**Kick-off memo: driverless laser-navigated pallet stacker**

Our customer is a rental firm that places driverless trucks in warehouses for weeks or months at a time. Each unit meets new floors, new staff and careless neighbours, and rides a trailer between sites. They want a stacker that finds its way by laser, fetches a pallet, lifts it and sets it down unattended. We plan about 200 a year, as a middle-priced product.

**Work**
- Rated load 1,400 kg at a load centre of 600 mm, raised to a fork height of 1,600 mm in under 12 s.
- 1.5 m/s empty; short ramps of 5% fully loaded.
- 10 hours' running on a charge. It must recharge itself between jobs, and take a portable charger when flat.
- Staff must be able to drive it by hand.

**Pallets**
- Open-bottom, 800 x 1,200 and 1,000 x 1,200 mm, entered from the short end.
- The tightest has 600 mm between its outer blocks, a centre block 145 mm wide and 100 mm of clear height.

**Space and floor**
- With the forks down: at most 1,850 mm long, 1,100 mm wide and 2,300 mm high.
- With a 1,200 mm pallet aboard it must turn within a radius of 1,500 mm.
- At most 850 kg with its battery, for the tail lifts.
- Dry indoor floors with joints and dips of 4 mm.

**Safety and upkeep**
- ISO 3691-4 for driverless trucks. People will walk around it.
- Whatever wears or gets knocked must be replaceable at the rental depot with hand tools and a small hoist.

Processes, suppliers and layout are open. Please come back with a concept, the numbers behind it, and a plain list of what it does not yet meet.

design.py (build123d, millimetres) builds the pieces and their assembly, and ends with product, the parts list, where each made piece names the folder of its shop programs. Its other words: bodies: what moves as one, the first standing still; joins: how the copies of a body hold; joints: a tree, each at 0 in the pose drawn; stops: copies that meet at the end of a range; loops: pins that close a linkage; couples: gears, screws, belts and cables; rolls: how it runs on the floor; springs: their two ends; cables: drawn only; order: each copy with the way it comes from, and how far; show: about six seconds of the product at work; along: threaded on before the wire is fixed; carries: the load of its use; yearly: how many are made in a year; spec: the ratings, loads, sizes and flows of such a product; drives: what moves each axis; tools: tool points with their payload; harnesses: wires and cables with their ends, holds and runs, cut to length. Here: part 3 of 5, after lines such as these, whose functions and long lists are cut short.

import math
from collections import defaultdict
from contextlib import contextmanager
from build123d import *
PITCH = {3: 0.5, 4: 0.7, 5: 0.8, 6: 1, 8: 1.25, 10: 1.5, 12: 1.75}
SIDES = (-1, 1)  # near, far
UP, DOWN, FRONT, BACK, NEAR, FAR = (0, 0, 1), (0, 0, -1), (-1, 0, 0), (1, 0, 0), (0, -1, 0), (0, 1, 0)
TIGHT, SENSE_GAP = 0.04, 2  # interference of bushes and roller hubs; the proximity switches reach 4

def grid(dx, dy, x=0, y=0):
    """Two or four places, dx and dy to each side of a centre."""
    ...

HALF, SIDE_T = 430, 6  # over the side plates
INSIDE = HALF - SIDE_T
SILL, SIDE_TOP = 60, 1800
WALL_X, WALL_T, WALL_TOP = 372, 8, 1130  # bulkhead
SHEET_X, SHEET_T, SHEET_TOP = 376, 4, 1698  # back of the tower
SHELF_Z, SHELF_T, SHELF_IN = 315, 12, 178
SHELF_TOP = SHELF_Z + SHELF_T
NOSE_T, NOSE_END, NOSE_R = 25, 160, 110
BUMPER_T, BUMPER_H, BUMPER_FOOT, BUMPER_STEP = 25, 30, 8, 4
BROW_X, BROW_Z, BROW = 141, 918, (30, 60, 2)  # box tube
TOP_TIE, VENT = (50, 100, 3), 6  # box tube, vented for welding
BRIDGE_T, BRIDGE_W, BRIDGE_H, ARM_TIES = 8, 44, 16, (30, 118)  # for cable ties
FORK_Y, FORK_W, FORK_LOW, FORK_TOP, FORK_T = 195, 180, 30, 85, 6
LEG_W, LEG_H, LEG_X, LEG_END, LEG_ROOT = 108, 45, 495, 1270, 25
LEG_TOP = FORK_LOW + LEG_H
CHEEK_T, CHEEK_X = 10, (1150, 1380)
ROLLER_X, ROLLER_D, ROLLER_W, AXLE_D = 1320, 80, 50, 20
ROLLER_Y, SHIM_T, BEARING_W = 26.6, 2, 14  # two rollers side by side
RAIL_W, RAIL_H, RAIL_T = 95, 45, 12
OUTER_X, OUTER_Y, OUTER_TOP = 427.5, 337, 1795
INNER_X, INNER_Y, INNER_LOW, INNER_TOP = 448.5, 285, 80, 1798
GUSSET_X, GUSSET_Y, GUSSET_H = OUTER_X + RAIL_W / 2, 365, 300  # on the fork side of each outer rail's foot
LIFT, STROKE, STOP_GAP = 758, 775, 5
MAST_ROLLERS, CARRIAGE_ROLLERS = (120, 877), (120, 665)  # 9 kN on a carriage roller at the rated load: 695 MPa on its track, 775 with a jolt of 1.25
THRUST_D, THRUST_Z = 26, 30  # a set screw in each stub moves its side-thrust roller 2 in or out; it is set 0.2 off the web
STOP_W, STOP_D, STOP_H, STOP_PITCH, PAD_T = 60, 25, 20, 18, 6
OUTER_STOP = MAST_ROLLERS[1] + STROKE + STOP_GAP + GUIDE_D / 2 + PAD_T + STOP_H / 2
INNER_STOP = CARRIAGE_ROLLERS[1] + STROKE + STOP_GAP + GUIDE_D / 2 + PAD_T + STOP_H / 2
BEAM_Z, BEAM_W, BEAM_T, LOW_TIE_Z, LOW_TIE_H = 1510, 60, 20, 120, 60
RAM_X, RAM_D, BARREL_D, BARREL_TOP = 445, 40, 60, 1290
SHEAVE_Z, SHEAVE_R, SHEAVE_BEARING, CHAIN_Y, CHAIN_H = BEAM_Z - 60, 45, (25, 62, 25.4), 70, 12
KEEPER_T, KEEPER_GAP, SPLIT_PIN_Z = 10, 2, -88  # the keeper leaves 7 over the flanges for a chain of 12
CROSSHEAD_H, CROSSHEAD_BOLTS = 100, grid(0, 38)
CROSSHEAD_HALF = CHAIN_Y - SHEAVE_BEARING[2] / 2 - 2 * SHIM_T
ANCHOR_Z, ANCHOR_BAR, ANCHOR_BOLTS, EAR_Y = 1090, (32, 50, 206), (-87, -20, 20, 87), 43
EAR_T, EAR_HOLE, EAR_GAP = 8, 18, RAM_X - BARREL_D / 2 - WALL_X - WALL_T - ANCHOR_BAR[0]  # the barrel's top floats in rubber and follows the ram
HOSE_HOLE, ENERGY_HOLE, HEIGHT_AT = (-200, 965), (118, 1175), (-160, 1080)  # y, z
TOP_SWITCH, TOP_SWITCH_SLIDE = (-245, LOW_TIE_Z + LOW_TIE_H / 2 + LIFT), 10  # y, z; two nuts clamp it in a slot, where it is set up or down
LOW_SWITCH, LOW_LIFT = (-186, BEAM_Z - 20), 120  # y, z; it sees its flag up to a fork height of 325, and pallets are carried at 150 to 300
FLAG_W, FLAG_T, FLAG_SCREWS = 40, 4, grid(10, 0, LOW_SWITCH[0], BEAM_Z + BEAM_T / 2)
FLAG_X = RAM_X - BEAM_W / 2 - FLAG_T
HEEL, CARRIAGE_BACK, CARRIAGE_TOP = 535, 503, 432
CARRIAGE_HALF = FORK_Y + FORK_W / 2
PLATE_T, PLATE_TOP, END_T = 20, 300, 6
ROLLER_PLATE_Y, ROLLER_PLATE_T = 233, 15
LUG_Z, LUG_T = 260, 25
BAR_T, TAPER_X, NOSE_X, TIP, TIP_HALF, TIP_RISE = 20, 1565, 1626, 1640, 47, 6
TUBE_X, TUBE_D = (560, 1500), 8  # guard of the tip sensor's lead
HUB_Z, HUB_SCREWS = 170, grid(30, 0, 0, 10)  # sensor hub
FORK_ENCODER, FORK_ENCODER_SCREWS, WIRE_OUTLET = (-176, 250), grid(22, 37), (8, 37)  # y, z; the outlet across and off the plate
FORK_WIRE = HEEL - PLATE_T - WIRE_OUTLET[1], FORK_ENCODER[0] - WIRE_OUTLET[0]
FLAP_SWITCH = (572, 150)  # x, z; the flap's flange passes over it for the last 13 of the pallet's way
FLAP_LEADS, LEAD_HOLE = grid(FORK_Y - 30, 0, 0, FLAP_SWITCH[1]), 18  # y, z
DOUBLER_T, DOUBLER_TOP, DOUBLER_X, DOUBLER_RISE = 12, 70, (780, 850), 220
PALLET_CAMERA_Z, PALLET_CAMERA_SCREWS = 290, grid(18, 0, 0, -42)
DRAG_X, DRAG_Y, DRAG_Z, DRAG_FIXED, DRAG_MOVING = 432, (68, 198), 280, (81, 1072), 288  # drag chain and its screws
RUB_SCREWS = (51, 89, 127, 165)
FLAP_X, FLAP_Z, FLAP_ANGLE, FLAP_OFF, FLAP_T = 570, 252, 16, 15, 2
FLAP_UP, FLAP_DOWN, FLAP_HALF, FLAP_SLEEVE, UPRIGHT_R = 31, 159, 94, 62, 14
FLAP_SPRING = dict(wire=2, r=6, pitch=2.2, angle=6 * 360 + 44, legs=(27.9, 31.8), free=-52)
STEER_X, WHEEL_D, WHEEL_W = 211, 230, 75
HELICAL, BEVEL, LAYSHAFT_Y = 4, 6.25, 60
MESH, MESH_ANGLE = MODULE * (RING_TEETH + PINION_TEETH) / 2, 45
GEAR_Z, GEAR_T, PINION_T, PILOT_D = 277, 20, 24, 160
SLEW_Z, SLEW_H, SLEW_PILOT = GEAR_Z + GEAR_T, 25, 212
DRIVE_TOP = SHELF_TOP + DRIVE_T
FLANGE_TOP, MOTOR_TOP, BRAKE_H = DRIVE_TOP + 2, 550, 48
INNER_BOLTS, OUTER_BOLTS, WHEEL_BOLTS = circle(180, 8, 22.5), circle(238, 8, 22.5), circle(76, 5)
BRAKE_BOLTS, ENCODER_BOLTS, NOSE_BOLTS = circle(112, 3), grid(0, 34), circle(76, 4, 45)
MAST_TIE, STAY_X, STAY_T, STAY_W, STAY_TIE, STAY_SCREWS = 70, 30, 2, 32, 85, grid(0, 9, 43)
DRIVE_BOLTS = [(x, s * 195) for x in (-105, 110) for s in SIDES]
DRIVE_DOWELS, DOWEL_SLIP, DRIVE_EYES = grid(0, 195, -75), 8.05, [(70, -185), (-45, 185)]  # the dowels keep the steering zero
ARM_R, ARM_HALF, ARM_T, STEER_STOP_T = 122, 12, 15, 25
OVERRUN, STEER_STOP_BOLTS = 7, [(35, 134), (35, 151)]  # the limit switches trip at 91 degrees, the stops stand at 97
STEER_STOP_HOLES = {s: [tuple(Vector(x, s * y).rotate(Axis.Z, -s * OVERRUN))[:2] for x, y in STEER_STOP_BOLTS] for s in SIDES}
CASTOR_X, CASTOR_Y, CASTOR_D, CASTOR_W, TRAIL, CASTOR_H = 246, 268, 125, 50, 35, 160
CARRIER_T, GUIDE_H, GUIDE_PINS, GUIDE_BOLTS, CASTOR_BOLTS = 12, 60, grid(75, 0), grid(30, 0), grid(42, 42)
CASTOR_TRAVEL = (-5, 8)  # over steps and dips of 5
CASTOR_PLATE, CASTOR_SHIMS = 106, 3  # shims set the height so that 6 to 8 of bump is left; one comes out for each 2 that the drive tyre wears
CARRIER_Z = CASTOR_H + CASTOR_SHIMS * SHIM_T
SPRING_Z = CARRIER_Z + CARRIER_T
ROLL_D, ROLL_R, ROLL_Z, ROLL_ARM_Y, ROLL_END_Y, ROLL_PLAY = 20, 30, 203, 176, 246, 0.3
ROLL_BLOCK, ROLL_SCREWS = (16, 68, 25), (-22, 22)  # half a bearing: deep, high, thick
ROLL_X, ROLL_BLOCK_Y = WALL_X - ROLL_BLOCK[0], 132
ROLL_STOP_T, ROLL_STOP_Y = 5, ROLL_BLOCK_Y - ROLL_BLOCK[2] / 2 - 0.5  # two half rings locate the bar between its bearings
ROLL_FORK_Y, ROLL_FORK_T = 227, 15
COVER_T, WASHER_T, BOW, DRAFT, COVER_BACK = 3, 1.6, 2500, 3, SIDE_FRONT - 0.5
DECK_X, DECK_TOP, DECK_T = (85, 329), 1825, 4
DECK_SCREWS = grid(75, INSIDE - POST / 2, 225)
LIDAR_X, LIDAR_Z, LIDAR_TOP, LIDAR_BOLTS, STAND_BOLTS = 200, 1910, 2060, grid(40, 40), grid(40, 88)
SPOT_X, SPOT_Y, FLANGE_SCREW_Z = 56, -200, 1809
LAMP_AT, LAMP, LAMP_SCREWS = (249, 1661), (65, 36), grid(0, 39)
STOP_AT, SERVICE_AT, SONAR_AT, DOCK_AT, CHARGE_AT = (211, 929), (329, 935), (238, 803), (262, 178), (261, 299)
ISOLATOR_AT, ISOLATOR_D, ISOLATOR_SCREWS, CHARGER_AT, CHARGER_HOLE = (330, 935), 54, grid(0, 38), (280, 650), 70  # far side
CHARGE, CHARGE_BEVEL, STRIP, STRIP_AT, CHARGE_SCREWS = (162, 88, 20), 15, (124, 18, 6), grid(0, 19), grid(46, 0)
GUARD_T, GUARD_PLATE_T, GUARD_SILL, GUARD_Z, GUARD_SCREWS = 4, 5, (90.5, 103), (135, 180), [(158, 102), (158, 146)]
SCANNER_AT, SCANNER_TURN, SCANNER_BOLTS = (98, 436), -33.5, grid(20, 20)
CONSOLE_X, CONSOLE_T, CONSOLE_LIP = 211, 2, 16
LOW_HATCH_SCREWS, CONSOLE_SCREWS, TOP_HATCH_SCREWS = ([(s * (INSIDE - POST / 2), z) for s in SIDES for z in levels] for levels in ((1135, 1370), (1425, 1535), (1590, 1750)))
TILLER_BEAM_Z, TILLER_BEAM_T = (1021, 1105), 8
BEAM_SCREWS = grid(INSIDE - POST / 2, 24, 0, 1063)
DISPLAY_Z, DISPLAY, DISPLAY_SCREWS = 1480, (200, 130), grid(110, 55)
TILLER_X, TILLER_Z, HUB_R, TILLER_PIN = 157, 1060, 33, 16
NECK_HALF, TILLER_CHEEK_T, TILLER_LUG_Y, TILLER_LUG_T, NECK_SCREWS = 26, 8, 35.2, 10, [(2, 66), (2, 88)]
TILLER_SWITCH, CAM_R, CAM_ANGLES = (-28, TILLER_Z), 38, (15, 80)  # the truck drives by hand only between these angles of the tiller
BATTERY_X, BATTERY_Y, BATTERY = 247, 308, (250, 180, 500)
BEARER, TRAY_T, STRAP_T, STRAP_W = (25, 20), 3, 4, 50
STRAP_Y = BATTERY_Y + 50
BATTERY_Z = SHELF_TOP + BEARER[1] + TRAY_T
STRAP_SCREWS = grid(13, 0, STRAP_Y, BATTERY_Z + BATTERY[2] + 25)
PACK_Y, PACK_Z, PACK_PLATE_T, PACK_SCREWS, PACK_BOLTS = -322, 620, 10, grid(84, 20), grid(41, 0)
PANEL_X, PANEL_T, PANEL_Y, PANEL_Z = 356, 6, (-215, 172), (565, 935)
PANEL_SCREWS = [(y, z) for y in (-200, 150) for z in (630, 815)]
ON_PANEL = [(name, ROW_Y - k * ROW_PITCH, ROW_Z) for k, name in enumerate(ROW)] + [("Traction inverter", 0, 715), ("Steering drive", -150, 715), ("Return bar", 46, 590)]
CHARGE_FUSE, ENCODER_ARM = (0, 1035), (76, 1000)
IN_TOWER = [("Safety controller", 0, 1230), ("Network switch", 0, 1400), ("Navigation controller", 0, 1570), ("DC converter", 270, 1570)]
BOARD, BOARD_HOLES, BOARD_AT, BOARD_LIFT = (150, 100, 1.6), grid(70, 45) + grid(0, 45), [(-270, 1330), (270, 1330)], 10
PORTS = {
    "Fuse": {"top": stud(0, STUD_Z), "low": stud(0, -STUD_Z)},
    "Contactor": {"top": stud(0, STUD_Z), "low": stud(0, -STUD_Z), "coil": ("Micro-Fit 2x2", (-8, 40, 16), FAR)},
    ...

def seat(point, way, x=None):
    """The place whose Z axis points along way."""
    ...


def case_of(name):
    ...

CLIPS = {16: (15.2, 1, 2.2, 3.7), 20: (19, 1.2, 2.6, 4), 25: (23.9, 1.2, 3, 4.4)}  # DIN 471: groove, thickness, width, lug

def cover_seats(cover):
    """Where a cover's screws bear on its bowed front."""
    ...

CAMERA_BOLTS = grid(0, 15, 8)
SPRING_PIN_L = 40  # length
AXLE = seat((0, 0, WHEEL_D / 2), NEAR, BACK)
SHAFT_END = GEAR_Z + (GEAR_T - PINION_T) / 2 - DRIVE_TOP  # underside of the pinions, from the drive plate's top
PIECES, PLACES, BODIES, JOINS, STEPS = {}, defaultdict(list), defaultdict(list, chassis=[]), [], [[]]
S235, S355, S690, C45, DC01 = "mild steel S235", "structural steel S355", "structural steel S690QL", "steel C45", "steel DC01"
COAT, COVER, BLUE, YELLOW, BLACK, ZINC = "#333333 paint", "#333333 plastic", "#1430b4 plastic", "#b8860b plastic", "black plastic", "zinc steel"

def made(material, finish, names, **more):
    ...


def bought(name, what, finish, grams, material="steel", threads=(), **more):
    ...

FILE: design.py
def thread(d, start, end, male=False, pitch=None):
    return {"male": male, "d": d, "pitch": pitch or PITCH[d], "from": list(start), "to": list(end)}


def taps(d, places, z0, z1):
    return [thread(d, (x, y, z0), (x, y, z1)) for x, y in places]


def studs(unit):
    return [thread(8, at, Vector(at) + Vector(way) * 14, True) for kind, at, way in PORTS[unit].values() if kind == "ring M8"]


made(S355, COAT, "Base frame, Leg cheek, Outer rail, Mast gusset, Bulkhead, Shelf, Near inner rail, Far inner rail, Mast beam, Mast low tie, Mast top tie, Anchor bar, "
     "Carriage plate, Roller plate, Chain lug, Chain keeper, Drive plate")
made(S690, COAT, "Fork bar, Inner fork bar, Heel doubler, Outer heel doubler, Fork top")
made(S235, COAT, "Near side plate, Far side plate, Service plate, Back sheet, Nose bar, Brow bar, Top tie, Cable arm, Short post, Long post, Battery bearer, Battery tray, "
     "Tie bridge, Carriage cover, Carriage end, Fork nose, Lead tube, Heel cap, Deck, Camera bracket, Guard hoop, Guard sill, Guard plate, Guard foot, Tiller beam, Tiller lug, Tiller cheek")
made(DC01, COAT, "Pallet flap, Console, Low hatch, Top hatch, Lamp bracket")
made(S235, ZINC, "Battery strap, Mast flag, Stop block, Stop arm, Steering stop, Cable mast, Castor guide, Castor carrier, Lidar stand, Encoder stay, Pack plate, Bearing spacer, Roller spacer, Flap sleeve")
made(S355, "steel", "Roller stub")
made(S355, ZINC, "Roll bar, Roll bar stop, Roll bar fork")
made("galvanised steel DX51D", ZINC, "Castor shim")
made(C45, "blackened steel", "Crosshead, Sheave, Guide pin, Roller axle, Tiller pin, Flap pin, Ring gear")
made("alloy steel 42CrMo4", "blackened steel", "Sheave axle, Pinion")
made("spring steel", "blackened steel", "Castor spring, Flap spring, Tiller spring")
made("ABS", COVER, "Lower cover, Hood")
made("ABS", BLUE, "Front cover")
made("ABS", "#1c1c1c plastic", "Head housing")
made("acetal (POM)", COVER, "Tip cap, Rub strip, Roll bar block")
made("acetal (POM)", "#3fa9e0 plastic", "Charging block")
made("copper", "tin", "Charging strip, Bus bar, Link bar, Inverter bar")
made("brass C360", "brass", "Charging post", threads=[thread(8, (0, 0, 33), (0, 0, 44), True), thread(6, (0, 0, -15), (0, 0, 1))])
made("rubber NBR", "black rubber", "Stop pad")
made("aluminium 5052-H32", "aluminium", "Power panel")
made("FR4", "green plastic", "IO board")
for name, places, thick in (("Inner fork bar", [FLAP_SWITCH], BAR_T), ("Tiller beam", [TILLER_SWITCH], TILLER_BEAM_T), ("Back sheet", [LOW_SWITCH], SHEET_T)):
    PIECES[name]["threads"] = [thread(12, (*at, 0), (*at, thick), pitch=1) for at in places]

GEARBOX, MOTOR = "helical-bevel drive gearbox 25:1, 450 N m, taper roller bearings and lip seal, oil bath", "traction motor AC 24 V 1.5 kW 3100 rpm"
SLEWING, BRAKE = "four-point slewing bearing 160 x 260 x 30, sealed", "spring-applied brake 24 V 9 N m"
STEERING, ANGLE = "steering servo motor 24 V 400 W with planetary gearbox 40:1", "two-channel absolute multiturn encoder 58 mm CANopen Safety, with bearing nose"
CYLINDER = f"single-acting hydraulic cylinder 50/40 x {STROKE}, 200 bar, with hose-burst valve"
SPEED = "safety ring encoder 1024 lines 5 V, differential sine and cosine"
CASTOR, COMBINED = "heavy swivel castor 125 x 50 polyurethane, 400 kg", "combined mast roller bearing 35 x 70.4 with screw-adjusted side-thrust roller"
STOP, TILLER = "emergency stop button 22 mm, twist release, 2 NC, M12 socket", "tiller head with drive, steer, lift and belly switches, CAN"
SCANNER, LIDAR = "safety laser scanner 270 deg 24 V 4 W", "navigation lidar 360 deg 30 m, PoE 10 W"
bought("Gearbox", GEARBOX, "grey paint", 13000, "cast iron", taps(8, INNER_BOLTS, GEAR_Z, GEAR_Z - 20))
bought("Gearbox axle", GEARBOX, "steel", 3600, threads=taps(10, WHEEL_BOLTS, 10, -3.9))
bought("Gearbox layshaft", GEARBOX, "steel", 1100)
bought("Gearbox pinion", GEARBOX, "steel", 230)
bought("Drive wheel", "drive wheel 230 x 75, polyurethane tyre on an iron rim", YELLOW, 5500, "polyurethane")
bought("Traction motor", MOTOR, "aluminium", 11500, "aluminium", studs("Traction motor") + taps(6, BRAKE_BOLTS, MOTOR_TOP, MOTOR_TOP - 15)
       + [thread(5, (-74, s * 15, MOTOR_TOP - 10), (-62, s * 15, MOTOR_TOP - 10)) for s in SIDES])
bought("Traction rotor", MOTOR, "steel", 4800)
# 1960 N at the tyre: 0.27 g empty, where the load rollers would lift at 0.36 g, 0.09 g laden, and 1.9 times what a 5% slope asks
bought("Brake", BRAKE, ZINC, 2900, threads=taps(4, ENCODER_BOLTS + STAY_SCREWS, BRAKE_H, BRAKE_H - 10))
bought("Brake disc", BRAKE, "blackened steel", 200)
bought("Motor encoder", SPEED, BLACK, 90, "aluminium")
bought("Encoder ring", SPEED, "steel", 40, threads=[thread(3, (15, 0, 5), (5, 0, 5))])
bought("Slewing inner ring", SLEWING, "steel", 2500)
bought("Slewing outer ring", SLEWING, "steel", 3800, threads=taps(8, OUTER_BOLTS, SHELF_TOP - SLEW_Z, 5))
bought("Steering gearmotor", STEERING, "black paint", 3200, "aluminium")
bought("Steering shaft", STEERING, "steel", 250, threads=taps(6, [(0, 0)], 0.5, 16))
bought("Steering encoder", ANGLE, "aluminium", 550, "aluminium")
bought("Encoder shaft", ANGLE, "steel", 250, threads=taps(6, [(0, 0)], 0.5, 16))
bought("Key", "parallel key DIN 6885 B 5 x 5 x 22", "steel", 4.3)
bought("Pinion washer", "large washer ISO 7094 M6", ZINC, 5)
bought("Eye bolt", "eye bolt DIN580 M8, 140 kg, steel C15E, zinc-plated", ZINC, 47, threads=[thread(8, (0, 0, 0), (0, 0, -13), True)])
bought("Castor plate", CASTOR, ZINC, 700)
bought("Castor fork", CASTOR, ZINC, 1000)
bought("Castor wheel", CASTOR, YELLOW, 1400, "polyurethane")
bought("Guide bush", "wrapped bronze bush 20 x 23 x 25", "bronze", 21, "bronze")
bought("Tiller bush", "flanged composite bush 16 x 18 x 12, flange 24", "bronze", 6, "bronze")
bought("Load roller", "load roller 80 x 50, cast polyurethane 95 Shore A on a steel hub, 400 kg", YELLOW, 520, "polyurethane")  # 350 kg each at the rated load
bought("Guide roller hub", COMBINED, "steel", 235)
bought("Thrust roller", COMBINED, "steel", 33)
bought("Guide roller", COMBINED, "steel", 320)
bought("Sheave bearing inner", "double-row ball bearing 3305-2RS", "steel", 130)
bought("Sheave bearing outer", "double-row ball bearing 3305-2RS", "steel", 220)
bought("Roller shim", "support washer DIN 988 20 x 28 x 2", "steel", 5)
bought("Sheave shim", "support washer DIN 988 25 x 35 x 2", "steel", 7)
bought("Tiller shim", "shim washers DIN 988 16 x 22, 2 in all", "steel", 3)
bought("Lift cylinder", CYLINDER, "black paint", 11000)
bought("Lift ram", CYLINDER, "chrome", 9600)
bought("Chain anchor", "anchor bolt M12 with pin for leaf chain LH0844", "blackened steel", 150, threads=[thread(12, (0, 0, -1), (0, 0, -95), True)])
bought("Split pin", "opened split pin ISO1234 3.2 x 20, in 12 mm pin, zinc-plated steel", ZINC, 1.4, "mild steel", set=True)
bought("Axle pin", "slotted spring pin ISO 8752 5 x 40, heavy duty, 17.54 kN", "oiled spring steel", 3.7, "spring steel")
bought("Power pack", "hydraulic power pack 24 V 3.5 kW, gear pump 3.7 cc, 4 L tank, check, relief and proportional lowering valves", "grey paint", 22000,
       threads=studs("Power pack") + taps(10, PACK_BOLTS, 0, 20))
bought("Battery", "lithium iron phosphate battery 24 V 180 Ah, 200 A, with BMS, protection, thermistors and SB175 sockets for truck and hand charger", "dark grey paint", 58000)
bought("Isolator", "battery isolator switch 48 V 250 A, breaks under load, lockable", "red plastic", 260, "PA6", studs("Isolator"))
bought("Socket cap", "rubber blanking grommet 70 x 6", "black rubber", 45, "rubber")
for name, amps in (("Main fuse", 200), ("Control fuse", 10), ("Traction fuse", 175), ("Steering fuse", 40), ("Pump fuse", 175), ("Charge fuse", 80)):
    bought(name, f"stud fuse holder with fuse {amps} A 48 V", BLACK, 130, "PA6", studs("Fuse"))
bought("Contactor", "DC contactor 200 A with mirror contact, coil 24 V 8 W", BLACK, 380, "PA6", studs("Contactor"))
bought("Traction inverter", "AC traction controller 24 V 220 A, CAN, two-channel safe torque off, precharged from its logic supply", "aluminium", 1700, "aluminium", studs("Traction inverter"))
bought("Steering drive", "servo drive 24 V 25 A, 50 A peak, CAN, two-channel safe torque off, precharged from its logic supply", "black paint", 380, "aluminium", studs("Steering drive"))
bought("Return bar", "insulated six-stud bus bar 250 A", BLACK, 420, "PA6", studs("Return bar"))
bought("Safety controller", "two-channel safety controller 24 V 5 W with speed monitor, two pairs of safe outputs and three two-contact relay outputs", "yellow plastic", 700, "PC")
bought("Network switch", "Ethernet switch, eight ports, four with PoE, 24 V 4 W", "grey paint", 400, "aluminium")
bought("Navigation controller", "laser navigation controller with wireless network 24 V 20 W", "black paint", 1500, "aluminium")
bought("DC converter", "DC converter 18-36 V to 24 V 200 W, four outputs fused at 4 A", "aluminium", 600, "aluminium")
SENSOR_THREAD = lambda length: [thread(12, (0, 0, 0), (0, 0, -length), True, 1)]
bought("Short switch", "inductive proximity sensor M12 x 36, 4 mm flush, PNP 24 V, with lead", "nickel", 20, "brass", SENSOR_THREAD(36))
bought("Long switch", "inductive safety sensor M12 x 70, 4 mm flush, two outputs 24 V, with lead", "nickel", 35, "brass", SENSOR_THREAD(70))
bought("Tip sensor", "photoelectric sensor M12 x 36, PNP 24 V, with lead", "nickel", 20, "brass", SENSOR_THREAD(36))
BARREL = [thread(22, (0, 0, -0.5), (0, 0, -30), True, 1.5)]
bought("Stop button", STOP, BLACK, 45, "PA6", BARREL)
bought("Stop button head", STOP, BLUE, 14, "PA6")
bought("Dock link", "infrared data link to the charger, CAN 24 V 1 W", "#a8a8a8 plastic", 40, "PC", BARREL)
bought("Service socket", "panel Ethernet socket 22 mm", COVER, 25, "PA6", BARREL)
bought("Tiller socket", "panel feed-through 22 mm, M12 four-pole", BLACK, 25, "PA6", BARREL)
bought("Mode switch", "mode selector 22 mm 24 V, two contacts, M12 socket", BLACK, 40, "PA6", BARREL)

bought("Key switch", "key switch 22 mm, off and on, 24 V 10 A, M12 power socket", "chrome", 60, "zinc", BARREL)
bought("Reset button", "piezo reset button 22 mm 24 V, M12 socket", BLUE, 30, "PA6", BARREL)
bought("Sounder", "panel sounder 22 mm 24 V 2 W", BLACK, 40, "PA6", BARREL)
bought("Fork camera", "panel-mount camera 90 x 60 deg, PoE 3 W", COVER, 110, "aluminium", BARREL)
bought("Pallet camera", "time-of-flight pallet camera 70 x 50 deg, 0.3 to 5 m, PoE 6 W, M12 X-coded socket", BLACK, 330, "aluminium")
bought("Aerial", "through-hole WLAN antenna 2.4 and 5 GHz, M22 stud, SMA socket", BLACK, 70, "ABS", BARREL)
bought("Panel nut", "panel nut M22 x 1.5", BLACK, 3, "PA6", [thread(22, (0, 0, 0), (0, 0, 5), pitch=1.5)])
bought("Side lamp", "oval LED turn lamp 24 V 2 W", "#8c8c8c plastic", 70, "PC", taps(3, LAMP_SCREWS, -SIDE_T, -16))
bought("Sonar", "ultrasonic side sensor, CAN 24 V 1 W, self-adhesive", "#8c8c8c plastic", 35, "ABS")
bought("Corner scanner", SCANNER, BLACK, 190, "aluminium", taps(4, SCANNER_BOLTS, 0, -9))
bought("Scanner window", SCANNER, "#5a0a0a plastic", 50, "PC")
bought("Lidar", LIDAR, BLACK, 600, "aluminium", taps(5, LIDAR_BOLTS, 0, 12))
bought("Lidar turret", LIDAR, "#3a46c0 plastic", 200, "PC")
bought("Depth camera", "depth camera USB 5 V 3 W", COVER, 300, "aluminium", taps(4, CAMERA_BOLTS, 0, -9))
bought("Spot lamp", "LED floor spot lamp 24 V 3 W", COVER, 150, "aluminium", [thread(5, (0, s * 30, 0), (0, s * 18, 0)) for s in SIDES])
bought("Display", "touch display 8 inch 24 V 6 W, HDMI and USB", BLACK, 800, "aluminium", taps(4, DISPLAY_SCREWS, 0, -10))
bought("Height encoder", "draw-wire encoder 1250 mm CANopen", "aluminium", 450, "aluminium", taps(5, grid(22, 22), 0, 12))
bought("Fork encoder", "draw-wire encoder 2000 mm CANopen, with lead", "aluminium", 450, "aluminium")
for name, grams in (("Drag chain", 124), ("Drag chain end", 6)):
    bought(name, "energy chain 10 x 12 inside, 1 m, with end brackets", BLACK, grams, "PA6")
bought("Wire end", "draw-wire end stud M6", ZINC, 11, threads=[thread(6, (0, 0, 0), (0, 0, 10), True)])
bought("Sensor hub", "CAN sensor hub, four M8 inputs and a bus outlet, 24 V 1 W", BLACK, 160, "PA6")
bought("Tiller head", TILLER, COVER, 800, "PA6", [thread(6, (x, s * NECK_HALF, z), (x, s * 6, z)) for x, z in NECK_SCREWS for s in SIDES])
bought("Belly button", TILLER, "#8a3038 plastic", 20, "PA6")
bought("Bumper", "pressure-sensitive safety edge 30 x 25, preformed, self-adhesive, with lead", "#262626 rubber", 1100, "rubber EPDM")
bought("Sheet grommet", "rubber grommet 32 x 4", "black rubber", 5, "rubber")
bought("Plate grommet", "rubber grommet 32 x 8", "black rubber", 7, "rubber")
bought("Lead grommet", "rubber grommet 18 x 20", "black rubber", 5, "rubber")
bought("Ear grommet", "anti-vibration grommet 18 x 8, bore 11", "black rubber", 4, "rubber NBR")
bought("Ear sleeve", "steel spacer 8.4 x 11 x 14", ZINC, 4.3)
bought("Ear washer", "large washer ISO 7093 M8", ZINC, 6)
bought("Panel spacer", "aluminium spacer 6.4 x 14 x 10", "aluminium", 3, "aluminium")
bought("Board standoff", "hexagon standoff M3 x 10, male-female", "brass", 2, "brass", [thread(3, (0, 0, 0), (0, 0, -5), True), thread(3, (0, 0, BOARD_LIFT), (0, 0, 3))])
for size, (groove, t, *_) in CLIPS.items():
    bought(f"Circlip {size}", f"shaft circlip DIN 471 {size} x {t}, groove {groove} x {t + 0.1:g}", "blackened spring steel", round(size * t / 18, 1), "spring steel", flexible=True)
PIECES.update({name: {"bought": what} for name, what in {
    "Roller bearing inner": "BEARING 6204", "Roller bearing outer": "BEARING 6204", "Nut M8": "ISO4032 M8", "Nut M12": "ISO4032 M12",
    "Sensor nut": "ISO4035 M12x1", "E clip": "DIN6799 6", "Flap washer": "NYLON M8", "Washer M6": "ISO7089 M6", "Washer M8": "ISO7089 M8",
    "Drive dowel": "ISO2338 8x30", "Stop dowel": "ISO2338 8x90", "Spring dowel": "ISO2338 8x65"}.items()})
PIECES["Washer M6"]["finish"] = "blackened steel"
SCREW_NAMES = {"Cap screw": "ISO4762", "Button screw": "ISO7380", "Sunk screw": "ISO10642", "Set screw": "ISO4026"}


# Places
def lengthwise(y):
    """For a plate drawn in X and Z whose far face lies at y."""
    return Pos(Y=y) * Location(Plane.XZ)


def pair(inside, t, y=0):
    return [lengthwise(y - inside), lengthwise(y + inside + t)]


def across(x, y=0, z=0):
    return seat((x, y, z), BACK, FAR)


def facing(x, y, z):
    return seat((x, y, z), FRONT, NEAR)


def sideways(side, x, y, z):
    return seat((x, side * y, z), (0, side, 0), (-side, 0, 0))


def on_side(side, at, out=0):
    return sideways(side, at[0], HALF + out, at[1])


def spots(at, places, z=0, flip=False):
    return [at * Pos(x, y, z) * Rot(X=180 * flip) for x, y in places]


def axis_of(at, way=UP):
    return [round(v, 5) + 0 for v in (at * Pos(*way)).position - at.position]


def point_of(at, point=(0, 0, 0)):
    return [round(v, 2) + 0 for v in (at * Pos(*point)).position]


def place_of(copy):
    name, _, number = copy.rpartition("-")
    return PLACES[name][int(number) - 1]


# Steps of assembly
def put(name, places, on="chassis"):
    """Adds copies of a piece to a body, and gives their names."""
    names = []
    for at in [places] if isinstance(places, Location) else places:
        PLACES[name].append(at)
        names.append(f"{name}-{len(PLACES[name])}")
    BODIES[on] += names
    return names


def step(names, way=None, travel=60, **how):
    STEPS[-1].append({"put": names, **({"from": list(way), "travel": travel} if way else {}), **how})
    return names


def fit(name, places, way=None, travel=60, on="chassis", **joins):
    """Fits copies from a direction, or each along its own axis; weld, press or glue names what they are joined to."""
    names, ways = put(name, places, on), defaultdict(list)
    for k, copy in enumerate(names):
        ways[way or tuple(axis_of(place_of(copy)))].append(copy)
        for how, others in joins.items():
            JOINS.extend([copy, other, how] for other in (others.split(", ") if isinstance(others, str) else [others[k]]))
    for way, together in ways.items():
        step(together, way, travel)
    return names


def screws(name, places, on="chassis", path=None):
    kind, _, size = name.rpartition(" ")
    PIECES[name] = {"bought": f"{SCREW_NAMES[kind]} {size}", **({"finish": "blackened steel"} if kind == "Button screw" else {})}
    return step(put(name, places, on), path=path) if path else fit(name, places, travel=int(size.split("x")[1]) + 4, on=on)


@contextmanager
def aside(name, way=None, travel=60, **how):
    """What is fitted inside is built aside, and then goes in as one."""
    STEPS.append([])
    yield
    steps = STEPS.pop()
    STEPS[-1].append({"group": name, "steps": [{"put": steps[0]["put"]}] + steps[1:]})
    step(["@" + name], way, travel, **how)


HOME, OVER = Location(), Rot(X=180)
WALL_BACK, TIE_X, UNDER_DECK = WALL_X + WALL_T, WALL_X + WALL_T - TOP_TIE[0], DECK_TOP - DECK_T
SIDE_NAME = {-1: "near", 1: "far"}
SIDE_PLATE = {-1: "Near side plate-1", 1: "Far side plate-1"}
BOTH_PLATES = ", ".join(SIDE_PLATE.values())
# Tie bridges by what they are welded to: foot, the way it stands up, the way the bundle runs, bundle's diameter
TRUNK = [(185, 300, 13, 9), (185, 530, 13, 9), (185, 750, 13, 9), (272, 960, 15, 11), (290, 1110, 21, 16)]  # x, z, near and far bundle
BRIDGES = {
    "Near side plate-1": {**{f"n{k + 1}": ((x, -INSIDE, z), FAR, UP, d) for k, (x, z, d, _) in enumerate(TRUNK)}, "n0": ((340, -INSIDE, 205), FAR, UP, 5),
                          "p1": ((232, -INSIDE, 450), FAR, UP, 16), "p2": ((232, -INSIDE, 720), FAR, UP, 16)},
    "Far side plate-1": {**{f"f{k + 1}": ((x, INSIDE, z), NEAR, UP, d) for k, (x, z, _, d) in enumerate(TRUNK)}, "f7": ((310, INSIDE, 1540), NEAR, UP, 9)},
    "Bulkhead-1": {name: ((WALL_X, y, z), FRONT, way, d) for name, y, z, way, d in (
        ("c1", 190, 560, UP, 8), ("c2", 190, 800, UP, 10), ("c3", 200, 1100, UP, 10), ("q1", -232, 730, UP, 15), ("m1", -250, 1100, UP, 13),
        ("k1", -110, 1000, FAR, 7), ("p3", -110, 1035, FAR, 10), ("s1", 160, 1100, UP, 7))},
    "Shelf-1": {"m0": ((185, -325, SHELF_TOP), UP, FAR, 4)},
    "Back sheet-1": {name: ((SHEET_X, y, z), FRONT, way, d) for name, y, z, way, d in (
        ("n6", -240, 1205, FAR, 15), ("f6", 250, 1205, FAR, 12), ("s2", 178, 1420, UP, 7), ("x1", 0, 1325, FAR, 5))},
    "Top tie-1": {name: ((TIE_X, y, z), FRONT, way, d) for name, y, z, way, d in (
        ("t1", -260, 1720, FAR, 5), ("t0", 0, 1720, FAR, 7), ("t2", 260, 1720, FAR, 7), ("u1", -120, 1730, UP, 10))},
    "Deck-1": {"d1": ((180, SPOT_Y, UNDER_DECK), DOWN, BACK, 5), "d2": ((170, 110, UNDER_DECK), DOWN, BACK, 5)},
    "Anchor bar-1": {"e1": ((WALL_BACK + ANCHOR_BAR[0], DRAG_Y[0], ANCHOR_Z), BACK, UP, 8)},
    "Roller plate-2": {"e2": ((DRAG_X, ROLLER_PLATE_Y - ROLLER_PLATE_T, 320), NEAR, UP, 8)},
    "Carriage plate-1": {**{name: ((HEEL - PLATE_T, y, z), FRONT, UP, d) for name, y, z, d in (("e3", 150, 270, 6), ("e4", -129, 110, 4), ("e5", 129, 110, 4))},
                         "e6": ((HEEL - PLATE_T + 6, 135, PLATE_TOP), UP, FAR, 5)},
}
TIES, GUIDES, STUDDED = {}, [], ["Power pack-1", "Isolator-1"]


def bridges(host, on="chassis"):
    for name, (foot, normal, along, d) in BRIDGES[host].items():
        copy, = fit("Tie bridge", seat(foot, normal, along), travel=15, on=on, weld=host)
        TIES[name] = {"tie": copy, "at": point_of(place_of(copy), (0, 0, BRIDGE_H + d / 2)), "along": list(along)}


def panel_fit(name, at, wall, on="chassis"):
    fit(name, at, on=on)
    fit("Panel nut", at * Pos(Z=-wall) * OVER, travel=42, on=on)


def switch(name, at, nut_z, on="chassis", travel=40, **how):
    """Screws a sensor in from behind, with its lock nut on."""
    with aside(f"{name} {len(PLACES[name]) + 1}".lower(), None if how else axis_of(at, DOWN), travel, **how):
        fit(name, at, on=on)
        fit("Sensor nut", at * Pos(Z=-nut_z) * OVER, on=on, travel=70)


def clip(size, at, on="chassis"):
    return fit(f"Circlip {size}", at * Pos(Z=0.05), travel=10, on=on)


def guide_rollers(seats, on):
    for at, stub in seats:
        hub, = put("Guide roller hub", at, on)
        body = f"guide roller {len(PLACES['Guide roller hub'])}"
        step([hub] + put("Thrust roller", at, on) + put("Guide roller", at, body), axis_of(at), 30)
        for k in (1, 2):  # the second screw locks the first
            screws("Set screw M10x12", at * Pos(Z=THRUST_Z - 12 * k) * OVER, on, [axis_of(at, (0, 0, -60))])
        GUIDES.append((body, on, at))
        JOINS.append([hub, stub, "press"])


def weld_chassis():
    step(put("Base frame", Pos(Z=FORK_LOW)))
    for s in SIDES:
        fit("Leg cheek", pair(LEG_W / 2, CHEEK_T, s * FORK_Y), UP, weld="Base frame-1")
    fit("Outer rail", [Pos(OUTER_X, s * OUTER_Y) * Rot(Z=90 + 90 * s) for s in SIDES], UP, weld="Base frame-1")
    for s, at, outer in zip(SIDES, (facing(LEG_X, 0, 0), across(GUSSET_X)), ("Outer rail-1", "Outer rail-2")):
        fit("Mast gusset", at, (0, s, 0), weld=f"Base frame-1, {outer}")
    fit("Bulkhead", across(WALL_X), FRONT, weld="Base frame-1, Outer rail-1, Outer rail-2")
    fit("Back sheet", across(SHEET_X), FRONT, weld="Bulkhead-1")
    fit("Top tie", Pos(TIE_X + TOP_TIE[0] / 2, 0, SHEET_TOP + TOP_TIE[1] / 2), FRONT, weld="Outer rail-1, Outer rail-2")
    shelves = fit("Shelf", [Pos(Z=SHELF_TOP) * OVER, Pos(Z=SHELF_Z)], FRONT, weld="Bulkhead-1")
    for s, at, shelf in zip(SIDES, pair(INSIDE, SIDE_T), shelves):
        fit(SIDE_PLATE[s][:-2], at, (0, s, 0), weld=f"Bulkhead-1, Back sheet-1, Top tie-1, {shelf}")
    for host in (*SIDE_PLATE.values(), "Bulkhead-1", "Shelf-1", "Back sheet-1", "Top tie-1"):
        bridges(host)
    fit("Service plate", on_side(-1, SERVICE_AT, -SIDE_T - 3), FAR, weld=SIDE_PLATE[-1])
    fit("Nose bar", Pos(Z=SILL), DOWN, weld=BOTH_PLATES)
    fit("Brow bar", Pos(BROW_X, 0, BROW_Z), FRONT, weld=BOTH_PLATES)
    fit("Cable arm", Pos(BROW_X + BROW[0] / 2, 17, BROW_Z - 15), BACK, 20, weld="Brow bar-1")
    fit("Cable arm", Pos(WALL_X, *ENCODER_ARM) * Rot(Z=180), FRONT, 20, weld="Bulkhead-1")
    behind = lambda cover: [at * Pos(Z=-COVER_T - 0.02) for at in cover_seats(cover)]
    fit("Short post", behind("lower") + behind("blue")[:2], FRONT, weld=["Nose bar-1"] * 2 + shelves * 2)
    fit("Long post", behind("blue")[2:] + behind("hood"), FRONT, weld="Brow bar-1")
    posts = LOW_HATCH_SCREWS + CONSOLE_SCREWS + TOP_HATCH_SCREWS + BEAM_SCREWS
    fit("Short post", [facing(CONSOLE_X, y, z) for y, z in posts], weld=[SIDE_PLATE[math.copysign(1, y)] for y, _ in posts])
    fit("Short post", [Pos(x, y, UNDER_DECK) for x, y in DECK_SCREWS], weld=[SIDE_PLATE[math.copysign(1, y)] for _, y in DECK_SCREWS])
    bearers = [Pos(x, BATTERY_Y, SHELF_TOP + BEARER[1] / 2) for x in (BATTERY_X - (BATTERY[0] - BEARER[0]) / 2, WALL_X - 19)]
    fit("Battery bearer", bearers, UP, weld="Shelf-2")
    fit("Battery tray", Pos(BATTERY_X, BATTERY_Y, BATTERY_Z - TRAY_T), weld="Battery bearer-1, Battery bearer-2")


def fit_load_rollers(s):
    axle = seat((ROLLER_X, s * FORK_Y, ROLLER_D / 2), (0, -s, 0), BACK)
    fit("Roller spacer", axle * Pos(Z=ROLLER_W / 2 - ROLLER_Y), UP)
    for k, which in zip(SIDES, ("outer", "inner")):
        body, at = f"{SIDE_NAME[s]} {which} roller", axle * Pos(Z=k * ROLLER_Y)
        with aside(body, UP, 100):
            fit("Load roller", at, on=body)
            fit("Bearing spacer", at * Pos(Z=BEARING_W - ROLLER_W / 2))
            for end in (at, at * OVER):
                end = end * Pos(Z=ROLLER_W / 2 - BEARING_W)
                step(put("Roller bearing inner", end) + put("Roller bearing outer", end, body), axis_of(end), 30)
                JOINS.append([BODIES[body][-1], BODIES[body][0], "press"])
        fit("Roller shim", at * Pos(Z=k * (ROLLER_W + SHIM_T) / 2 - SHIM_T / 2), UP)
    fit("Roller axle", axle * Pos(Z=-LEG_W / 2 - CHEEK_T), (0, s, 0), 130)
    fit("Axle pin", Pos(ROLLER_X, s * (FORK_Y + (LEG_W + CHEEK_T) / 2), (ROLLER_D + SPRING_PIN_L) / 2), press="Leg cheek-4" if s > 0 else "Leg cheek-1")


def fit_castor(s):
    at, body = Pos(CASTOR_X, s * CASTOR_Y), f"{SIDE_NAME[s]} castor"
    with aside(body, DOWN, 330):
        carrier, = fit("Castor carrier", at * Pos(Z=CARRIER_Z), on=body)
        fit("Roll bar fork", Pos(CASTOR_X, 0, ROLL_Z) * pair(ROLL_FORK_Y, ROLL_FORK_T)[s > 0], UP, on=body, weld=carrier)
        fit("Guide pin", spots(at, GUIDE_PINS, SPRING_Z), on=body)
        screws("Cap screw M10x30", spots(at, GUIDE_PINS, CARRIER_Z, True), body)
        fit("Castor spring", spots(at, GUIDE_PINS, SPRING_Z), travel=160)
        with aside(f"{body} guide", UP, 80):
            guide, = fit("Castor guide", at * Pos(Z=SHELF_Z - GUIDE_H))
            fit("Guide bush", spots(at, GUIDE_PINS, SHELF_Z - 25) + spots(at, GUIDE_PINS, SHELF_Z - GUIDE_H + 25, True), press=guide)
        for pin in spots(at, GUIDE_PINS, SHELF_Z - CASTOR_TRAVEL[0]):
            clip(20, pin, body)
        for k in range(CASTOR_SHIMS):
            fit("Castor shim", at * Pos(Z=CARRIER_Z - (k + 1) * SHIM_T), DOWN, on=body)
        step(put("Castor plate", at * Pos(Z=CASTOR_H), body) + put("Castor fork", at * Pos(Z=CASTOR_H), f"{body} fork")
             + put("Castor wheel", at * seat((-TRAIL, 0, CASTOR_D / 2), FAR), f"{body} wheel"), DOWN)
        screws("Cap screw M8x25", spots(at, CASTOR_BOLTS, CASTOR_H - 6, True), body)
    screws("Cap screw M10x30", spots(at, GUIDE_BOLTS, SHELF_TOP))


def fit_roll_bar():
    centre, on = Pos(ROLL_X, 0, ROLL_Z), "roll bar"
    bearings = [centre * lengthwise(s * ROLL_BLOCK_Y) for s in SIDES]
    seats = [facing(ROLL_X - ROLL_BLOCK[0], s * ROLL_BLOCK_Y, ROLL_Z + z) for s in SIDES for z in ROLL_SCREWS]
    fit("Roll bar block", bearings, FRONT)
    with aside(on, FRONT, 400):
        bar, = fit("Roll bar", centre, on=on)
        fit("Roll bar stop", [centre * at for at in pair(ROLL_STOP_Y - ROLL_STOP_T, ROLL_STOP_T)], FRONT, 30, on, weld=bar)
    fit("Roll bar block", [at * Rot(Z=180) for at in bearings], FRONT)
    fit("Washer M8", seats, travel=20)
    screws("Cap screw M8x45", [at * Pos(Z=WASHER_T) for at in seats])


def unit_fit(name, at, screw):
    copy, = fit(name, at, travel=30)
    screws(screw, spots(at, case_of(name)[4], 4))
    return copy


def ports_of(copy):
    name = copy.rpartition("-")[0]
    return PORTS["Fuse" if name.endswith("fuse") else "Short switch" if name == "Tip sensor" else name if name in PORTS else "Panel unit"]


def bar_fit(name, *ports):
    """A copper bar over studs (copy, port), with a nut on each."""
    points = [Vector(point_of(place_of(copy), ports_of(copy)[port][1])) for copy, port in ports]
    fit(name, seat(points[0], FRONT, points[-1] - points[0]))
    fit("Nut M8", [facing(*point) * Pos(Z=3) for point in points], travel=15)


NUT_PATHS = {"Return bar-1": [[-16, 0, 0], [0, 0, 125], [-300, 0, 0]], "Isolator-1": [[0, -30, 0], [0, 0, 60], [-400, 0, 0]]}  # over the motor and the brow bar


def terminal_nuts(copy, on="chassis"):
    """A nut on each stud that has none yet, over the cable lug."""
    taken = [point_of(at) for at in PLACES["Nut M8"]]
    seats = [place_of(copy) * seat(at, way) * Pos(Z=3) for kind, at, way in ports_of(copy).values() if kind == "ring M8"]
    seats = [at for at in seats if point_of(at) not in taken]
    if copy in NUT_PATHS:
        step(put("Nut M8", seats), path=NUT_PATHS[copy])
    else:
        fit("Nut M8", seats, travel=15, on=on)


def fit_power_panel():
    switch("Short switch", across(INNER_X - RAIL_W / 2 - RAIL_T - SENSE_GAP, *TOP_SWITCH), 15, path=[[-40, 0, 0], [0, 0, -60], [-400, 0, 0]])
    fit("Sensor nut", across(WALL_BACK, *TOP_SWITCH), travel=15)
    fit("Panel spacer", [facing(WALL_X, y, z) for y, z in PANEL_SCREWS], travel=20)
    with aside("power panel", path=[[0, 0, -70], [-400, 0, 0]]):
        fit("Power panel", across(PANEL_X))
        units = [unit_fit(name, facing(PANEL_X, y, z), f"Cap screw M{case_of(name)[3]}x10") for name, y, z in ON_PANEL]
        for name, row, port in (("Bus bar", units[:4], "low"), ("Bus bar", units[3:7], "top"), ("Link bar", units[6:8], "low")):
            bar_fit(name, *[(copy, port) for copy in row])
        bar_fit("Inverter bar", ("Traction fuse-1", "low"), ("Traction inverter-1", "plus"))
        bar_fit("Inverter bar", ("Return bar-1", "4"), ("Traction inverter-1", "minus"))
    screws("Cap screw M6x25", [facing(PANEL_X, y, z) for y, z in PANEL_SCREWS])
    STUDDED.extend(units + [unit_fit("Charge fuse", facing(WALL_X, *CHARGE_FUSE) * Rot(Z=-90), "Cap screw M4x10")])


STEER = Pos(STEER_X, 0)
NOSES = {s: STEER * Rot(Z=s * MESH_ANGLE) * Pos(MESH, 0, DRIVE_TOP) for s in SIDES}
MAST_FOOT = STEER * facing(-74, 0, MOTOR_TOP - 20)


def fit_drive():
    fit("Drive dowel", spots(STEER, DRIVE_DOWELS, SHELF_Z), travel=20, press=["Shelf-1", "Shelf-2"])
    with aside("drive module", path=[[0, 0, 90], [-400, 0, 0]]):
        step(put("Gearbox", STEER, "steer") + put("Gearbox axle", STEER * AXLE, "wheel") + put("Gearbox layshaft", STEER * Pos(Y=LAYSHAFT_Y), "layshaft")
             + put("Gearbox pinion", STEER, "rotor"))
        fit("Drive wheel", STEER * AXLE, travel=160, on="wheel")
        screws("Cap screw M10x25", spots(STEER * AXLE, WHEEL_BOLTS, 22), "wheel")
        fit("Ring gear", STEER * Pos(Z=GEAR_Z), on="steer")
        step(put("Slewing inner ring", STEER * Pos(Z=SLEW_Z), "steer") + put("Slewing outer ring", STEER * Pos(Z=SLEW_Z)), UP)
        fit("Drive plate", STEER * Pos(Z=SHELF_TOP))
        screws("Cap screw M8x30", spots(STEER, OUTER_BOLTS, DRIVE_TOP - 8))
        step(put("Traction motor", STEER, "steer") + put("Traction rotor", STEER, "rotor"), UP, 100)
        fit("Stop arm", STEER * Pos(Z=FLANGE_TOP), FRONT, on="steer")
        screws("Cap screw M8x90", spots(STEER, INNER_BOLTS[:3] + INNER_BOLTS[5:], FLANGE_TOP), "steer")
        screws("Cap screw M8x100", spots(STEER, INNER_BOLTS[3:5], FLANGE_TOP + ARM_T), "steer")
        top = STEER * Pos(Z=MOTOR_TOP)
        step(put("Brake", top, "steer") + put("Brake disc", top, "rotor"), UP, 80)
        screws("Cap screw M6x60", spots(top, BRAKE_BOLTS, BRAKE_H), "steer")
        step(put("Motor encoder", top * Pos(Z=BRAKE_H), "steer") + put("Encoder ring", top * Pos(Z=BRAKE_H + 4), "rotor"), UP)
        screws("Set screw M3x8", top * across(12.98, 0, BRAKE_H + 9), "rotor", [[60, 0, 0]])
        screws("Cap screw M4x10", spots(top, ENCODER_BOLTS, BRAKE_H + 3), "steer")
        fit("Encoder stay", top * Pos(Z=BRAKE_H), on="steer")
        screws("Cap screw M4x10", spots(top, STAY_SCREWS, BRAKE_H + STAY_T), "steer")
        fit("Cable mast", MAST_FOOT, on="steer")
        screws("Cap screw M5x16", spots(MAST_FOOT, grid(15, 0, 0, 10), BRIDGE_T), "steer")
        for s, case, shaft, body in ((-1, "Steering gearmotor", "Steering shaft", "steering pinion"), (1, "Steering encoder", "Encoder shaft", "encoder pinion")):
            end = NOSES[s] * Pos(Z=SHAFT_END)
            step(put(case, NOSES[s]) + put(shaft, end, body), UP, 80)
            screws("Cap screw M5x20", spots(NOSES[s], NOSE_BOLTS, 8))
            fit("Key", end, tuple(axis_of(end, BACK)), 20, body)
            fit("Pinion", end, DOWN, 40, body)
            fit("Pinion washer", end * OVER, travel=20, on=body)
            screws("Cap screw M6x16", end * OVER * Pos(Z=2), body)
            beyond = STEER * Rot(Z=-s * OVERRUN)
            with aside(f"{SIDE_NAME[s]} steering stop", UP):  # its switch is set and locked on the bench
                fit("Steering stop", beyond * Pos(Z=DRIVE_TOP + STEER_STOP_T * (s < 0)) * Rot(X=180 * (s < 0)))
                switch("Short switch", beyond * sideways(-s, 0, -ARM_R - SENSE_GAP, DRIVE_TOP + STEER_STOP_T / 2), 16)
            screws("Cap screw M8x40", spots(STEER, STEER_STOP_HOLES[s], DRIVE_TOP + STEER_STOP_T))
        fit("Eye bolt", [at * Rot(Z=-73) for at in spots(STEER, DRIVE_EYES, DRIVE_TOP)], travel=20)
    screws("Cap screw M12x35", spots(STEER, DRIVE_BOLTS, DRIVE_TOP), path=[[0, 0, 100], [-400, 0, 0]])


def flap_pivot(s):
    return Pos(FLAP_X, s * FORK_Y, FLAP_Z)


def anchor(at, thick, on):
    """A chain anchor through a lug whose top is at the place, locked by a nut on each side, with a split pin under them."""
    with aside(f"chain anchor {len(PLACES['Chain anchor']) + 1}", UP, 40 + thick):
        fit("Chain anchor", at * Pos(Z=22), on=on)
        fit("Nut M12", at, DOWN, 90, on)
    fit("Nut M12", at * Pos(Z=-thick) * OVER, travel=78 - thick, on=on)
    side = math.copysign(1, at.position.Y)
    fit("Split pin", at * sideways(side, 0, 6, 22 + SPLIT_PIN_Z), travel=25, on=on)

def build_carriage():
    on, back = "carriage", HEEL - PLATE_T
    fit("Carriage plate", across(back), on=on)
    plates = fit("Roller plate", pair(ROLLER_PLATE_Y - ROLLER_PLATE_T, ROLLER_PLATE_T), FRONT, on=on, weld="Carriage plate-1")
    seats = [sideways(s, INNER_X, ROLLER_PLATE_Y, z) for s in SIDES for z in CARRIAGE_ROLLERS]
    stubs = fit("Roller stub", seats, travel=20, on=on, weld=sorted(plates * 2))
    fit("Chain lug", spots(HOME, grid(0, CHAIN_Y, RAM_X + SHEAVE_R), LUG_Z), FRONT, on=on, weld="Carriage plate-1")
    fit("Carriage end", pair(CARRIAGE_HALF - END_T, END_T), BACK, on=on, weld="Carriage plate-1")
    fit("Carriage cover", HOME, BACK, on=on, weld="Carriage end-1, Carriage end-2")
    under = FORK_TOP - FORK_T
    for s in SIDES:
        names = ("Inner fork bar", "Fork bar")[::s]
        bars = [fit(name, at, BACK, on=on, weld="Carriage plate-1")[0] for name, at in zip(names, pair(FORK_W / 2 - BAR_T, BAR_T, s * FORK_Y))]
        for name, bar, at in zip(("Heel doubler", "Outer heel doubler")[::s], bars, pair(FORK_W / 2 - BAR_T - DOUBLER_T, DOUBLER_T, s * FORK_Y)):
            fit(name, at, UP, 250, on=on, weld=f"{bar}, Carriage plate-1")
        fit("Lead tube", across(TUBE_X[0], s * (FORK_Y - FORK_W / 2 + BAR_T + TUBE_D / 2), under - TUBE_D / 2), UP, on=on, weld=bars[::s][0])
        bars = ", ".join(bars)
        top, = fit("Fork top", Pos(0, s * FORK_Y, under + FORK_T * (s < 0)) * Rot(X=180 * (s < 0)), BACK, 100, on, weld=f"{bars}, Outer heel doubler-{1 + (s > 0)}, Carriage plate-1")
        fit("Fork nose", Pos(NOSE_X, s * FORK_Y, (under + FORK_LOW) / 2), DOWN, on=on, weld=top)
        fit("Heel cap", Pos(HEEL, s * FORK_Y, FLAP_Z + UPRIGHT_R), BACK, on=on, weld=bars)
    bridges("Carriage plate-1", on)
    bridges("Roller plate-2", on)
    guide_rollers(zip(seats, stubs), on)
    hub = facing(back, 0, HUB_Z)
    fit("Sensor hub", hub, on=on)
    screws("Cap screw M5x12", spots(hub, HUB_SCREWS, 4), on)
    eye = across(back, 0, PALLET_CAMERA_Z)
    fit("Pallet camera", eye, FRONT, on=on)
    screws("Cap screw M5x12", spots(eye, PALLET_CAMERA_SCREWS, -4, True), on)
    gauge = facing(back, *FORK_ENCODER)
    fit("Fork encoder", gauge, on=on)
    screws("Cap screw M5x12", spots(gauge, FORK_ENCODER_SCREWS, 4), on)
    for s in SIDES:
        strip = sideways(s, (HEEL + CARRIAGE_BACK) / 2, CARRIAGE_HALF, 0)
        fit("Rub strip", strip, on=on)
        screws("Button screw M4x10", spots(strip, [(0, z) for z in RUB_SCREWS], 5), on)
        tip = across(NOSE_X, s * FORK_Y, (under + FORK_LOW) / 2)
        switch("Tip sensor", tip * Pos(Z=9), 14, on)
        fit("Tip cap", tip, on=on)
        screws("Cap screw M5x12", spots(tip, grid(26, 0), TIP - NOSE_X - 7), on)
        switch("Short switch", sideways(-s, FLAP_SWITCH[0], FORK_W / 2 - FORK_Y, FLAP_SWITCH[1]), BAR_T, on)
        fit("Lead grommet", across(back, *FLAP_LEADS[s > 0]), travel=30, on=on)
        pivot = flap_pivot(s) * seat((0, 0, 0), FAR, BACK)
        fit("Flap spring", pivot * Pos(Z=-FLAP_SPRING["pitch"] * FLAP_SPRING["angle"] / 720) * Rot(Z=15), DOWN, 30, on)
        fit("Flap sleeve", [end * Pos(Z=FORK_W / 2 - BAR_T - FLAP_SLEEVE - 0.2) for end in (pivot, pivot * OVER)], BACK, 40, on)
        fit("Pallet flap", flap_pivot(s) * Rot(Y=-FLAP_ANGLE), BACK, on=f"{SIDE_NAME[s]} flap")
        fit("Flap washer", [end * Pos(Z=FORK_W / 2 + 0.1) for end in (pivot, pivot * OVER)], FRONT, 25, on)
        fit("Flap pin", pivot, (0, s, 0), 200, on)
        for end in (pivot, pivot * OVER):
            fit("E clip", end * Pos(Z=FLAP_HALF + 0.25) * Rot(Z=180), BACK, 20, on)
        anchor(Pos(RAM_X + SHEAVE_R, s * CHAIN_Y, LUG_Z + LUG_T), LUG_T, on)


def rail_stops(x, y, z, on):
    """A padded block in each of two channels whose backs are at y."""
    for s in SIDES:
        at = Pos(x, s * (y - RAIL_T), z) * Rot(Z=90 + 90 * s)
        with aside(f"rail stop {len(PLACES['Stop block']) + 1}", path=[[0, 0, 100]] if on == "chassis" else [[0, -40 * s, 0], [100, 0, 0]]):
            stop, = fit("Stop block", at, on=on)
            fit("Stop pad", at * Pos(Z=-STOP_H / 2 - PAD_T), DOWN, on=on, glue=stop)
        screws("Button screw M8x30", spots(sideways(s, x, y, z), grid(STOP_PITCH, 0)), on)


def fit_mast():
    on, centre = "mast", Pos(RAM_X, 0, SHEAVE_Z)
    fit("Wire end", Pos(*FORK_WIRE, LEG_TOP) * OVER, UP, 20)
    step(put("Lift cylinder", Pos(RAM_X, 0)) + put("Lift ram", Pos(RAM_X, 0), on), UP, 30)
    with aside("inner mast", UP, 1800):
        fit("Near inner rail", Pos(INNER_X, -INNER_Y), on=on)
        fit("Mast beam", Pos(RAM_X, 0, BEAM_Z), FAR, on=on, weld="Near inner rail-1")
        fit("Far inner rail", Pos(INNER_X, INNER_Y) * Rot(Z=180), FAR, on=on, weld="Mast beam-1")
        rails = "Near inner rail-1, Far inner rail-1"
        fit("Mast low tie", Pos(INNER_X - RAIL_W / 2, 0, LOW_TIE_Z), FRONT, on=on, weld=rails)
        fit("Mast top tie", Pos(INNER_X + RAIL_W / 2, 0, INNER_TOP), BACK, on=on, weld=rails)
        fit("Chain keeper", [centre * at for at in pair(CHAIN_Y - KEEPER_T / 2, KEEPER_T)], DOWN, on=on, weld="Mast beam-1")
        seats = [sideways(s, OUTER_X, INNER_Y, z) for s in SIDES for z in MAST_ROLLERS]
        guide_rollers(zip(seats, fit("Roller stub", seats, travel=20, on=on, weld=[r for r in rails.split(", ") for _ in MAST_ROLLERS])), on)
        with aside("crosshead", path=[[0, 0, -40], [120, 0, 0]]):
            fit("Crosshead", centre, on=on)
            fit("Sheave axle", centre * seat((0, 0, 0), FAR), travel=160, on=on)
            for s in SIDES:
                at, body = sideways(s, RAM_X, CROSSHEAD_HALF + 2 * SHIM_T, SHEAVE_Z), f"{SIDE_NAME[s]} sheave"
                for k in (2, 1):
                    fit("Sheave shim", at * Pos(Z=-k * SHIM_T), on=on)
                with aside(body, (0, s, 0)):
                    fit("Sheave", sideways(s, RAM_X, CHAIN_Y, SHEAVE_Z) * OVER, on=body)  # its lip lies between the bearing and the crosshead
                    step(put("Sheave bearing inner", at, on) + put("Sheave bearing outer", at, body), (0, s, 0))
                    JOINS.append([*BODIES[body], "press"])
                clip(25, at * Pos(Z=SHEAVE_BEARING[2]), on)
        screws("Cap screw M10x35", spots(Pos(RAM_X, 0), CROSSHEAD_BOLTS, BEAM_Z + BEAM_T), on)
        fit("Wire end", Pos(RAM_X - 15, HEIGHT_AT[0], BEAM_Z), DOWN, 20, on)
        fit("Mast flag", across(FLAG_X), FRONT, on=on)
        screws("Cap screw M6x16", [facing(FLAG_X, y, z) for y, z in FLAG_SCREWS], on)
        rail_stops(INNER_X, INNER_Y, INNER_STOP, on)
        with aside("carriage", DOWN, CARRIAGE_ROLLERS[1] + 15):
            build_carriage()
    screws("Set screw M6x20", across(RAM_X + BEAM_W / 2 - 0.02, 0, BEAM_Z - CROSSHEAD_H + 9), on)
    rail_stops(OUTER_X, OUTER_Y, OUTER_STOP, "chassis")
    with aside("anchor bar", path=[[0, 0, -110], [0, 135, 0], [200, 0, 0]]):
        fit("Anchor bar", Pos(WALL_BACK, 0, ANCHOR_Z))
        bridges("Anchor bar-1")
        for s in SIDES:
            anchor(Pos(RAM_X - SHEAVE_R, s * CHAIN_Y, ANCHOR_Z + ANCHOR_BAR[1] / 2), ANCHOR_BAR[1], "chassis")
    screws("Cap screw M10x30", [facing(WALL_X, y, ANCHOR_Z) for y in ANCHOR_BOLTS])
    ears = [across(RAM_X - BARREL_D / 2, s * EAR_Y, ANCHOR_Z) for s in SIDES]
    fit("Ear grommet", ears, travel=20)
    fit("Ear sleeve", [at * Pos(Z=-EAR_GAP) for at in ears], travel=20)
    fit("Ear washer", [at * Pos(Z=EAR_T + EAR_GAP) for at in ears], travel=20)
    screws("Cap screw M8x30", [at * Pos(Z=EAR_T + EAR_GAP + 2) for at in ears])
    step(put("Drag chain", HOME) + put("Drag chain end", HOME, "carriage"), in_place="threaded")
    screws("Cap screw M4x10", across(WALL_BACK + ANCHOR_BAR[0] + 3, *DRAG_FIXED))
    screws("Cap screw M4x10", seat((DRAG_X + 13, ROLLER_PLATE_Y - ROLLER_PLATE_T - 3, DRAG_MOVING), NEAR), "carriage", [[0, -60, 0], [0, 0, 250], [200, 0, 0]])
    fit("Height encoder", across(WALL_BACK, *HEIGHT_AT), travel=130)
    screws("Cap screw M5x16", spots(facing(WALL_X, *HEIGHT_AT), grid(22, 22)))
    switch("Long switch", across(FLAG_X - SENSE_GAP, *LOW_SWITCH), FLAG_X - SENSE_GAP - SHEET_X)
    fit("Plate grommet", across(WALL_X, *HOSE_HOLE), FRONT, 15)
    fit("Sheet grommet", across(SHEET_X, *ENERGY_HOLE), FRONT, 15)


def fit_sides():
    fit("Bumper", Pos(Z=SILL + NOSE_T - BUMPER_H), DOWN, glue="Nose bar-1, " + BOTH_PLATES)
    for s in SIDES:
        fit("Side lamp", on_side(s, LAMP_AT), (0, -s, 0), 30)
        screws("Button screw M3x12", spots(on_side(s, LAMP_AT), LAMP_SCREWS))
        step(put("Stop button", on_side(s, STOP_AT)) + put("Stop button head", on_side(s, STOP_AT)), (0, s, 0))
        fit("Panel nut", on_side(s, STOP_AT, -SIDE_T) * OVER, travel=42)
        fit("Sonar", on_side(s, SONAR_AT), (0, -s, 0), 20, glue=SIDE_PLATE[s])
        level = lambda z, high: Pos(Z=z + high * (s < 0)) * Rot(X=180 * (s < 0))
        scanner = Pos(SCANNER_AT[0], s * SCANNER_AT[1], GUARD_Z[1]) * Rot(Z=s * SCANNER_TURN)
        with aside(f"{SIDE_NAME[s]} scanner", FRONT, 150):
            foot, = fit("Guard foot", pair(HALF, SIDE_T)[s > 0])
            sill, = fit("Guard sill", level(GUARD_SILL[0], GUARD_SILL[1] - GUARD_SILL[0]), (0, s, 0), weld=foot)
            hoop, = fit("Guard hoop", level(GUARD_Z[0], GUARD_Z[1] - GUARD_Z[0]), (0, s, 0), weld=foot)
            fit("Guard plate", level(GUARD_Z[1], GUARD_PLATE_T), UP, weld=f"{hoop}, {foot}")
            fit("Guard plate", level(GUARD_SILL[0] - GUARD_PLATE_T, GUARD_PLATE_T), DOWN, weld=f"{sill}, {foot}")
            step(put("Corner scanner", scanner) + put("Scanner window", scanner), (0, -s, 0), 100)
            screws("Button screw M4x10", spots(scanner, SCANNER_BOLTS, GUARD_PLATE_T))
        screws("Button screw M6x12", [on_side(s, at, SIDE_T) for at in GUARD_SCREWS])
    fit("Isolator", on_side(1, ISOLATOR_AT), travel=70)
    screws("Button screw M5x12", spots(on_side(1, ISOLATOR_AT), ISOLATOR_SCREWS, 4))
    fit("Socket cap", on_side(1, CHARGER_AT, -SIDE_T), travel=15)
    panel_fit("Dock link", on_side(-1, DOCK_AT), SIDE_T)
    at = on_side(-1, SERVICE_AT, -SIDE_T) * Pos(0, -17)
    fit("Service socket", at)
    step(put("Panel nut", at * Pos(Z=-3) * OVER), path=[[0, 60, 0], [0, 0, 70], [-400, 0, 0]])
    at = on_side(-1, CHARGE_AT)
    with aside("charging contacts", NEAR):
        fit("Charging block", at)
        fit("Charging strip", spots(at, STRIP_AT, CHARGE[2] + 1 - STRIP[2]))
        screws("Sunk screw M6x20", spots(at, STRIP_AT, CHARGE[2] + 1))
        fit("Charging post", spots(at, STRIP_AT, flip=True))
    fit("Washer M6", spots(at, CHARGE_SCREWS, 10))
    screws("Cap screw M6x20", spots(at, CHARGE_SCREWS, 10 + WASHER_T))


def fit_supply():
    for copy in ("Charging post-1", "Charging post-2"):
        terminal_nuts(copy)
    at = facing(WALL_X, PACK_Y, PACK_Z)
    with aside("power pack", FRONT, 400):
        fit("Power pack", at * Pos(Z=PACK_PLATE_T))
        fit("Pack plate", at, BACK)
        screws("Sunk screw M10x25", spots(at, PACK_BOLTS, flip=True))
    screws("Cap screw M8x20", spots(at, PACK_SCREWS, PACK_PLATE_T))
    fit("Battery", Pos(BATTERY_X, BATTERY_Y, BATTERY_Z), FRONT, 400)
    fit("Battery strap", Pos(Y=STRAP_Y), FRONT, 400)
    screws("Cap screw M8x12", [facing(WALL_X - STRAP_T, y, z) for y, z in STRAP_SCREWS])
    screws("Cap screw M8x16", [facing(BATTERY_X - BATTERY[0] / 2 - STRAP_T, y, SHELF_TOP + BEARER[1] / 2) for y, _ in STRAP_SCREWS])
    terminal_nuts("Traction motor-1", "steer")
    for copy in STUDDED:
        terminal_nuts(copy)


TILLER = Pos(TILLER_X, 0, TILLER_Z)


def fit_tower():
    for name, y, z in IN_TOWER:
        unit_fit(name, facing(SHEET_X, y, z), "Cap screw M4x8")
    for y, z in BOARD_AT:
        at = facing(SHEET_X, y, z)
        fit("Board standoff", spots(at, BOARD_HOLES), travel=15)
        fit("IO board", at * Pos(Z=BOARD_LIFT))
        screws("Cap screw M3x6", spots(at, BOARD_HOLES, BOARD_LIFT + BOARD[2]))
